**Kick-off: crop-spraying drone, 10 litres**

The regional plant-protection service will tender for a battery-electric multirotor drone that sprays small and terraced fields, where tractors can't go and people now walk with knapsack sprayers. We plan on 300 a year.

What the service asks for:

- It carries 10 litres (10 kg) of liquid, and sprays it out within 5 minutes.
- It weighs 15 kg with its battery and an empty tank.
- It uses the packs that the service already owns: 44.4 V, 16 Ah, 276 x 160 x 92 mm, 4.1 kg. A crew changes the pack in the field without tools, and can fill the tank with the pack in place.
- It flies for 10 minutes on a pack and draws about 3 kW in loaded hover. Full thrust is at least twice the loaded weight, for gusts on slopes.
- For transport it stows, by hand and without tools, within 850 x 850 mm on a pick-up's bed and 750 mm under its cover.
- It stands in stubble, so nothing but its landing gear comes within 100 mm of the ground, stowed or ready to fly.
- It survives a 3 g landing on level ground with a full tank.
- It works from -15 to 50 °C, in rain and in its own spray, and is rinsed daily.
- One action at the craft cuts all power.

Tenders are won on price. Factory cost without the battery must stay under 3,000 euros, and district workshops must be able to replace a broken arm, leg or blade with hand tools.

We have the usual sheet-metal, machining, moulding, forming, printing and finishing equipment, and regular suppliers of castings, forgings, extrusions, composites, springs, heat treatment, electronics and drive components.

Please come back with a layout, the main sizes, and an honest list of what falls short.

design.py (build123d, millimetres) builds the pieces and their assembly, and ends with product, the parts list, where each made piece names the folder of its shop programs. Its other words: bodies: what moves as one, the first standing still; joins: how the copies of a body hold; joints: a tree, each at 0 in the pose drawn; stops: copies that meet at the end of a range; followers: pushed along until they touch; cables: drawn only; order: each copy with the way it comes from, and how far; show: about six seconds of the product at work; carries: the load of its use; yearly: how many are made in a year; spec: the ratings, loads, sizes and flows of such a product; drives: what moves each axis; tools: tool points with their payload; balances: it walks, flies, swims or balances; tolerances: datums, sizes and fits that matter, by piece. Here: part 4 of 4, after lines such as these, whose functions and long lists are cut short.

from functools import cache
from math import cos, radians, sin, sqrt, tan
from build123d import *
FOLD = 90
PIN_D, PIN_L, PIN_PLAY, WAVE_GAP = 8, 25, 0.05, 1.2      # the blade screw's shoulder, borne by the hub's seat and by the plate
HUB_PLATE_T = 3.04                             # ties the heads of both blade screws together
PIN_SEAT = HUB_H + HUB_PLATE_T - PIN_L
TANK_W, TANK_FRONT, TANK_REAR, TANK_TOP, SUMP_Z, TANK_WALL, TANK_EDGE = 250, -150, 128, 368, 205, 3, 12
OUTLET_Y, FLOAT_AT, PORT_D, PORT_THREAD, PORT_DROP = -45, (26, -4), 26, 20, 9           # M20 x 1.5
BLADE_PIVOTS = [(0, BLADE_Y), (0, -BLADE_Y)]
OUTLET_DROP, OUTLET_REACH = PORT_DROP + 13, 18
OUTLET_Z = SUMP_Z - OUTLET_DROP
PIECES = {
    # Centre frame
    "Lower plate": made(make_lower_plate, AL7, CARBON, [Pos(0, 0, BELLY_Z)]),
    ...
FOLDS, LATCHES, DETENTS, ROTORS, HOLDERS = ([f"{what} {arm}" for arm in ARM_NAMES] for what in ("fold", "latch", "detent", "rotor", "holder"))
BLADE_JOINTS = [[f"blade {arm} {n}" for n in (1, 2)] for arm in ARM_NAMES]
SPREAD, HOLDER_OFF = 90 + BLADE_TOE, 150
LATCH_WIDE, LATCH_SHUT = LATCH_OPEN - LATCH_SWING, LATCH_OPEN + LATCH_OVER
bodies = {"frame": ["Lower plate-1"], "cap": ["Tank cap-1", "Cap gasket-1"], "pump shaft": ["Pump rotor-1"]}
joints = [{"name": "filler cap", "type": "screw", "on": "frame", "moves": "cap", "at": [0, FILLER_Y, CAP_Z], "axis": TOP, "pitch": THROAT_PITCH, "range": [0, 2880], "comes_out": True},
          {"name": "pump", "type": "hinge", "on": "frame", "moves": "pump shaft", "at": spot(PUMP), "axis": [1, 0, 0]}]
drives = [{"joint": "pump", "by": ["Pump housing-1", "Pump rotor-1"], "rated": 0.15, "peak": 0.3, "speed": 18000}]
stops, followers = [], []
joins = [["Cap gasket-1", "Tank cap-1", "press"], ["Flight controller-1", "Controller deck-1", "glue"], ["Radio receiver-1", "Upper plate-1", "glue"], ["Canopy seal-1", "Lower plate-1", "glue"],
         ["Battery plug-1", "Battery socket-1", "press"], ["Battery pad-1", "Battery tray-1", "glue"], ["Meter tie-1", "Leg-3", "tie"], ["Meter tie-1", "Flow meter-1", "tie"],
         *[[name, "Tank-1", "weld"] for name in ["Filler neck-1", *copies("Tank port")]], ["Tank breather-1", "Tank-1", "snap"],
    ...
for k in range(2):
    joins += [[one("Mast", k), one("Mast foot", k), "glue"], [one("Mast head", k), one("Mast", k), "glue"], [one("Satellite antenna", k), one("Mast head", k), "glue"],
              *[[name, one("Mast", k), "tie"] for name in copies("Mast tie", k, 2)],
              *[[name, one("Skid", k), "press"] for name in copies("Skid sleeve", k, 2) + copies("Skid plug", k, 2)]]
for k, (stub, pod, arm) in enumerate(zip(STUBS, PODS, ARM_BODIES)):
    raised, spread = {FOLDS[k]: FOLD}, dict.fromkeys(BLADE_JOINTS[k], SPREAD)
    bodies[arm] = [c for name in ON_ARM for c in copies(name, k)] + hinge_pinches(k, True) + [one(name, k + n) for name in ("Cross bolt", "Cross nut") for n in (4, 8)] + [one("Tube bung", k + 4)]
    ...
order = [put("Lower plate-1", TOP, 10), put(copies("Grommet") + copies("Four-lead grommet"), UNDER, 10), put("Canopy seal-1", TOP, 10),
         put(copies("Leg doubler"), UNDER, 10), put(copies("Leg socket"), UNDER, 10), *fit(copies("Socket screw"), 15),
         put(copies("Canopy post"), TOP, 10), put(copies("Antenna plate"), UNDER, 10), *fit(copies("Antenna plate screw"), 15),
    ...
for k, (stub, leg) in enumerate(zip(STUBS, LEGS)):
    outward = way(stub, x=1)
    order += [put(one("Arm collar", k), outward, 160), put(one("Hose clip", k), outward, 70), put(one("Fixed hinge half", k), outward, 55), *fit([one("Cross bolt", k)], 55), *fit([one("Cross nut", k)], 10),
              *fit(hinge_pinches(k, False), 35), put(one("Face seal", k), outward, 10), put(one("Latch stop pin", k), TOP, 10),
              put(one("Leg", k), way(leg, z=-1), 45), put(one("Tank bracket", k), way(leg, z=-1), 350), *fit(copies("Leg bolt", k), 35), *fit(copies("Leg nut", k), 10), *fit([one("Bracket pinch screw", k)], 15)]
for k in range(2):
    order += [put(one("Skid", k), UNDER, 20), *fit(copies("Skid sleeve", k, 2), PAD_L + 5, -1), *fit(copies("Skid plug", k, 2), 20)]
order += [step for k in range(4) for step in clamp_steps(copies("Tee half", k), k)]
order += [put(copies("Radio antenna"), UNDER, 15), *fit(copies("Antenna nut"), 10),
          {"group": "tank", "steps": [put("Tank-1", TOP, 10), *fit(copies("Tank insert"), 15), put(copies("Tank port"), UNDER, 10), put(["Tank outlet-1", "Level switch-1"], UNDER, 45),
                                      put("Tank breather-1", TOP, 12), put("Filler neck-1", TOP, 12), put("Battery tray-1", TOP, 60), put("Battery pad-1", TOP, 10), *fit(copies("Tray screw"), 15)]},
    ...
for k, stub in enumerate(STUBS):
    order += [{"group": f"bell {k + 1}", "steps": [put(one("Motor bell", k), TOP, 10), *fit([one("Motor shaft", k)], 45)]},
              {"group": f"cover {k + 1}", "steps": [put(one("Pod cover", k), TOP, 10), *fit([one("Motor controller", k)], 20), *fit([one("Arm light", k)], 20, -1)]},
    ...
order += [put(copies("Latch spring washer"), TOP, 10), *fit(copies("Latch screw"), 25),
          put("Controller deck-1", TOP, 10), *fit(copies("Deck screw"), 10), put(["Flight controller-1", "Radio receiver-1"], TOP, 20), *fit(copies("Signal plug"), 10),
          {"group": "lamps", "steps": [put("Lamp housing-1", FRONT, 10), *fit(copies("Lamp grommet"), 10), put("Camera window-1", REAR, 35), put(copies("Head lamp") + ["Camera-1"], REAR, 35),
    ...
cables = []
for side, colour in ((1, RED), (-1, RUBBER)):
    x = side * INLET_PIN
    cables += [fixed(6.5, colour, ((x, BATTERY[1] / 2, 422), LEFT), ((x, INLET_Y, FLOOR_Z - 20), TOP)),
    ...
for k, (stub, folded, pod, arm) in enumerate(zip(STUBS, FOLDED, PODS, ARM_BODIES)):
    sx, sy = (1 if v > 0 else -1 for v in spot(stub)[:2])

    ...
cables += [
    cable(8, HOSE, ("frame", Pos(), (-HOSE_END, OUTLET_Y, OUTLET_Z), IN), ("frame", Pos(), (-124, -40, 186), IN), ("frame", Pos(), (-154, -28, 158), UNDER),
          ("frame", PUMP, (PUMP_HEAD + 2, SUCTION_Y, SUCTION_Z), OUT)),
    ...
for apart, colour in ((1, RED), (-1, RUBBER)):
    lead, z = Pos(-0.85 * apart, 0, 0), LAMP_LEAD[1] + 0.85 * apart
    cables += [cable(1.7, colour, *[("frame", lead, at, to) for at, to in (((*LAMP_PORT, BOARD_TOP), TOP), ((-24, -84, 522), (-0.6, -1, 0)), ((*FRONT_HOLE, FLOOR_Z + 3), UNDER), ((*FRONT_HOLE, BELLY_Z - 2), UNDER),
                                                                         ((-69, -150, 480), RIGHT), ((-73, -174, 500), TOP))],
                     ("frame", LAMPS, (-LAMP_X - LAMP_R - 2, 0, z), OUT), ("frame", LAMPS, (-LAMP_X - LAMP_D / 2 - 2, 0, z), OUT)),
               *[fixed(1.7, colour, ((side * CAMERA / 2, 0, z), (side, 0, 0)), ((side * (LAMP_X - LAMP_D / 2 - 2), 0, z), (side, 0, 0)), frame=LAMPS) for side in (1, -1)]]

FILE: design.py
product = {
    "name": "Folding crop-spraying quadcopter drone, 10 litres",
    "yearly": 300,
    "pieces": {name: p["entry"] if "bought" in p["entry"] else {"folder": name.lower().replace(" ", "_"), **p["entry"]} for name, p in PIECES.items()},
    "bodies": bodies,
    "joins": joins,
    "joints": joints,
    "stops": stops,
    "followers": followers,
    "drives": drives,
    "tools": [{"on": "Tank-1", "at": [0, -20, 300], "payload_kg": 10}],
    "carries": [{"on": ["Tank-1"], "newtons": 100}],
    "balances": True,
    # Hub and plate share each blade's pull, so their bores stand in line
    "tolerances": {name: {"features": [{"at": [*at, z], "d": PIN_D, "size": "H7", "position": 0.03} for at in BLADE_PIVOTS]}
                   for name, z in (("Propeller hub", PIN_SEAT + 1), ("Hub plate", HUB_PLATE_T / 2))},
    "cables": cables,
    "order": order,
    "show": [{"move": dict.fromkeys(FOLDS, FOLD), "seconds": 1.6},
             {"move": dict.fromkeys(LATCHES, LATCH_SHUT), "seconds": 0.4},
             {"move": {name: SPREAD for pair in BLADE_JOINTS for name in pair}, "seconds": 1},
             {"move": dict.fromkeys(HOLDERS, HOLDER_OFF), "seconds": 0.4},
             {"light": True, "move": {"pump": 3600, **{name: 1800 * (-1) ** k for k, name in enumerate(ROTORS)}}, "seconds": 3, "steady": True}],
    "spec": {"grams": 15000, "volts": 44.4, "watts": 3000, "run_hours": 0.17, "use": "outdoor, wet", "celsius": [-15, 50], "rpm": 2500,
             "flows": [{"of": "water", "bar": 0.03, "in": [0, OUTLET_Y, SUMP_Z + 40], "out": [2 - OUTLET_REACH, OUTLET_Y, OUTLET_Z], "bore": 5}]},
}
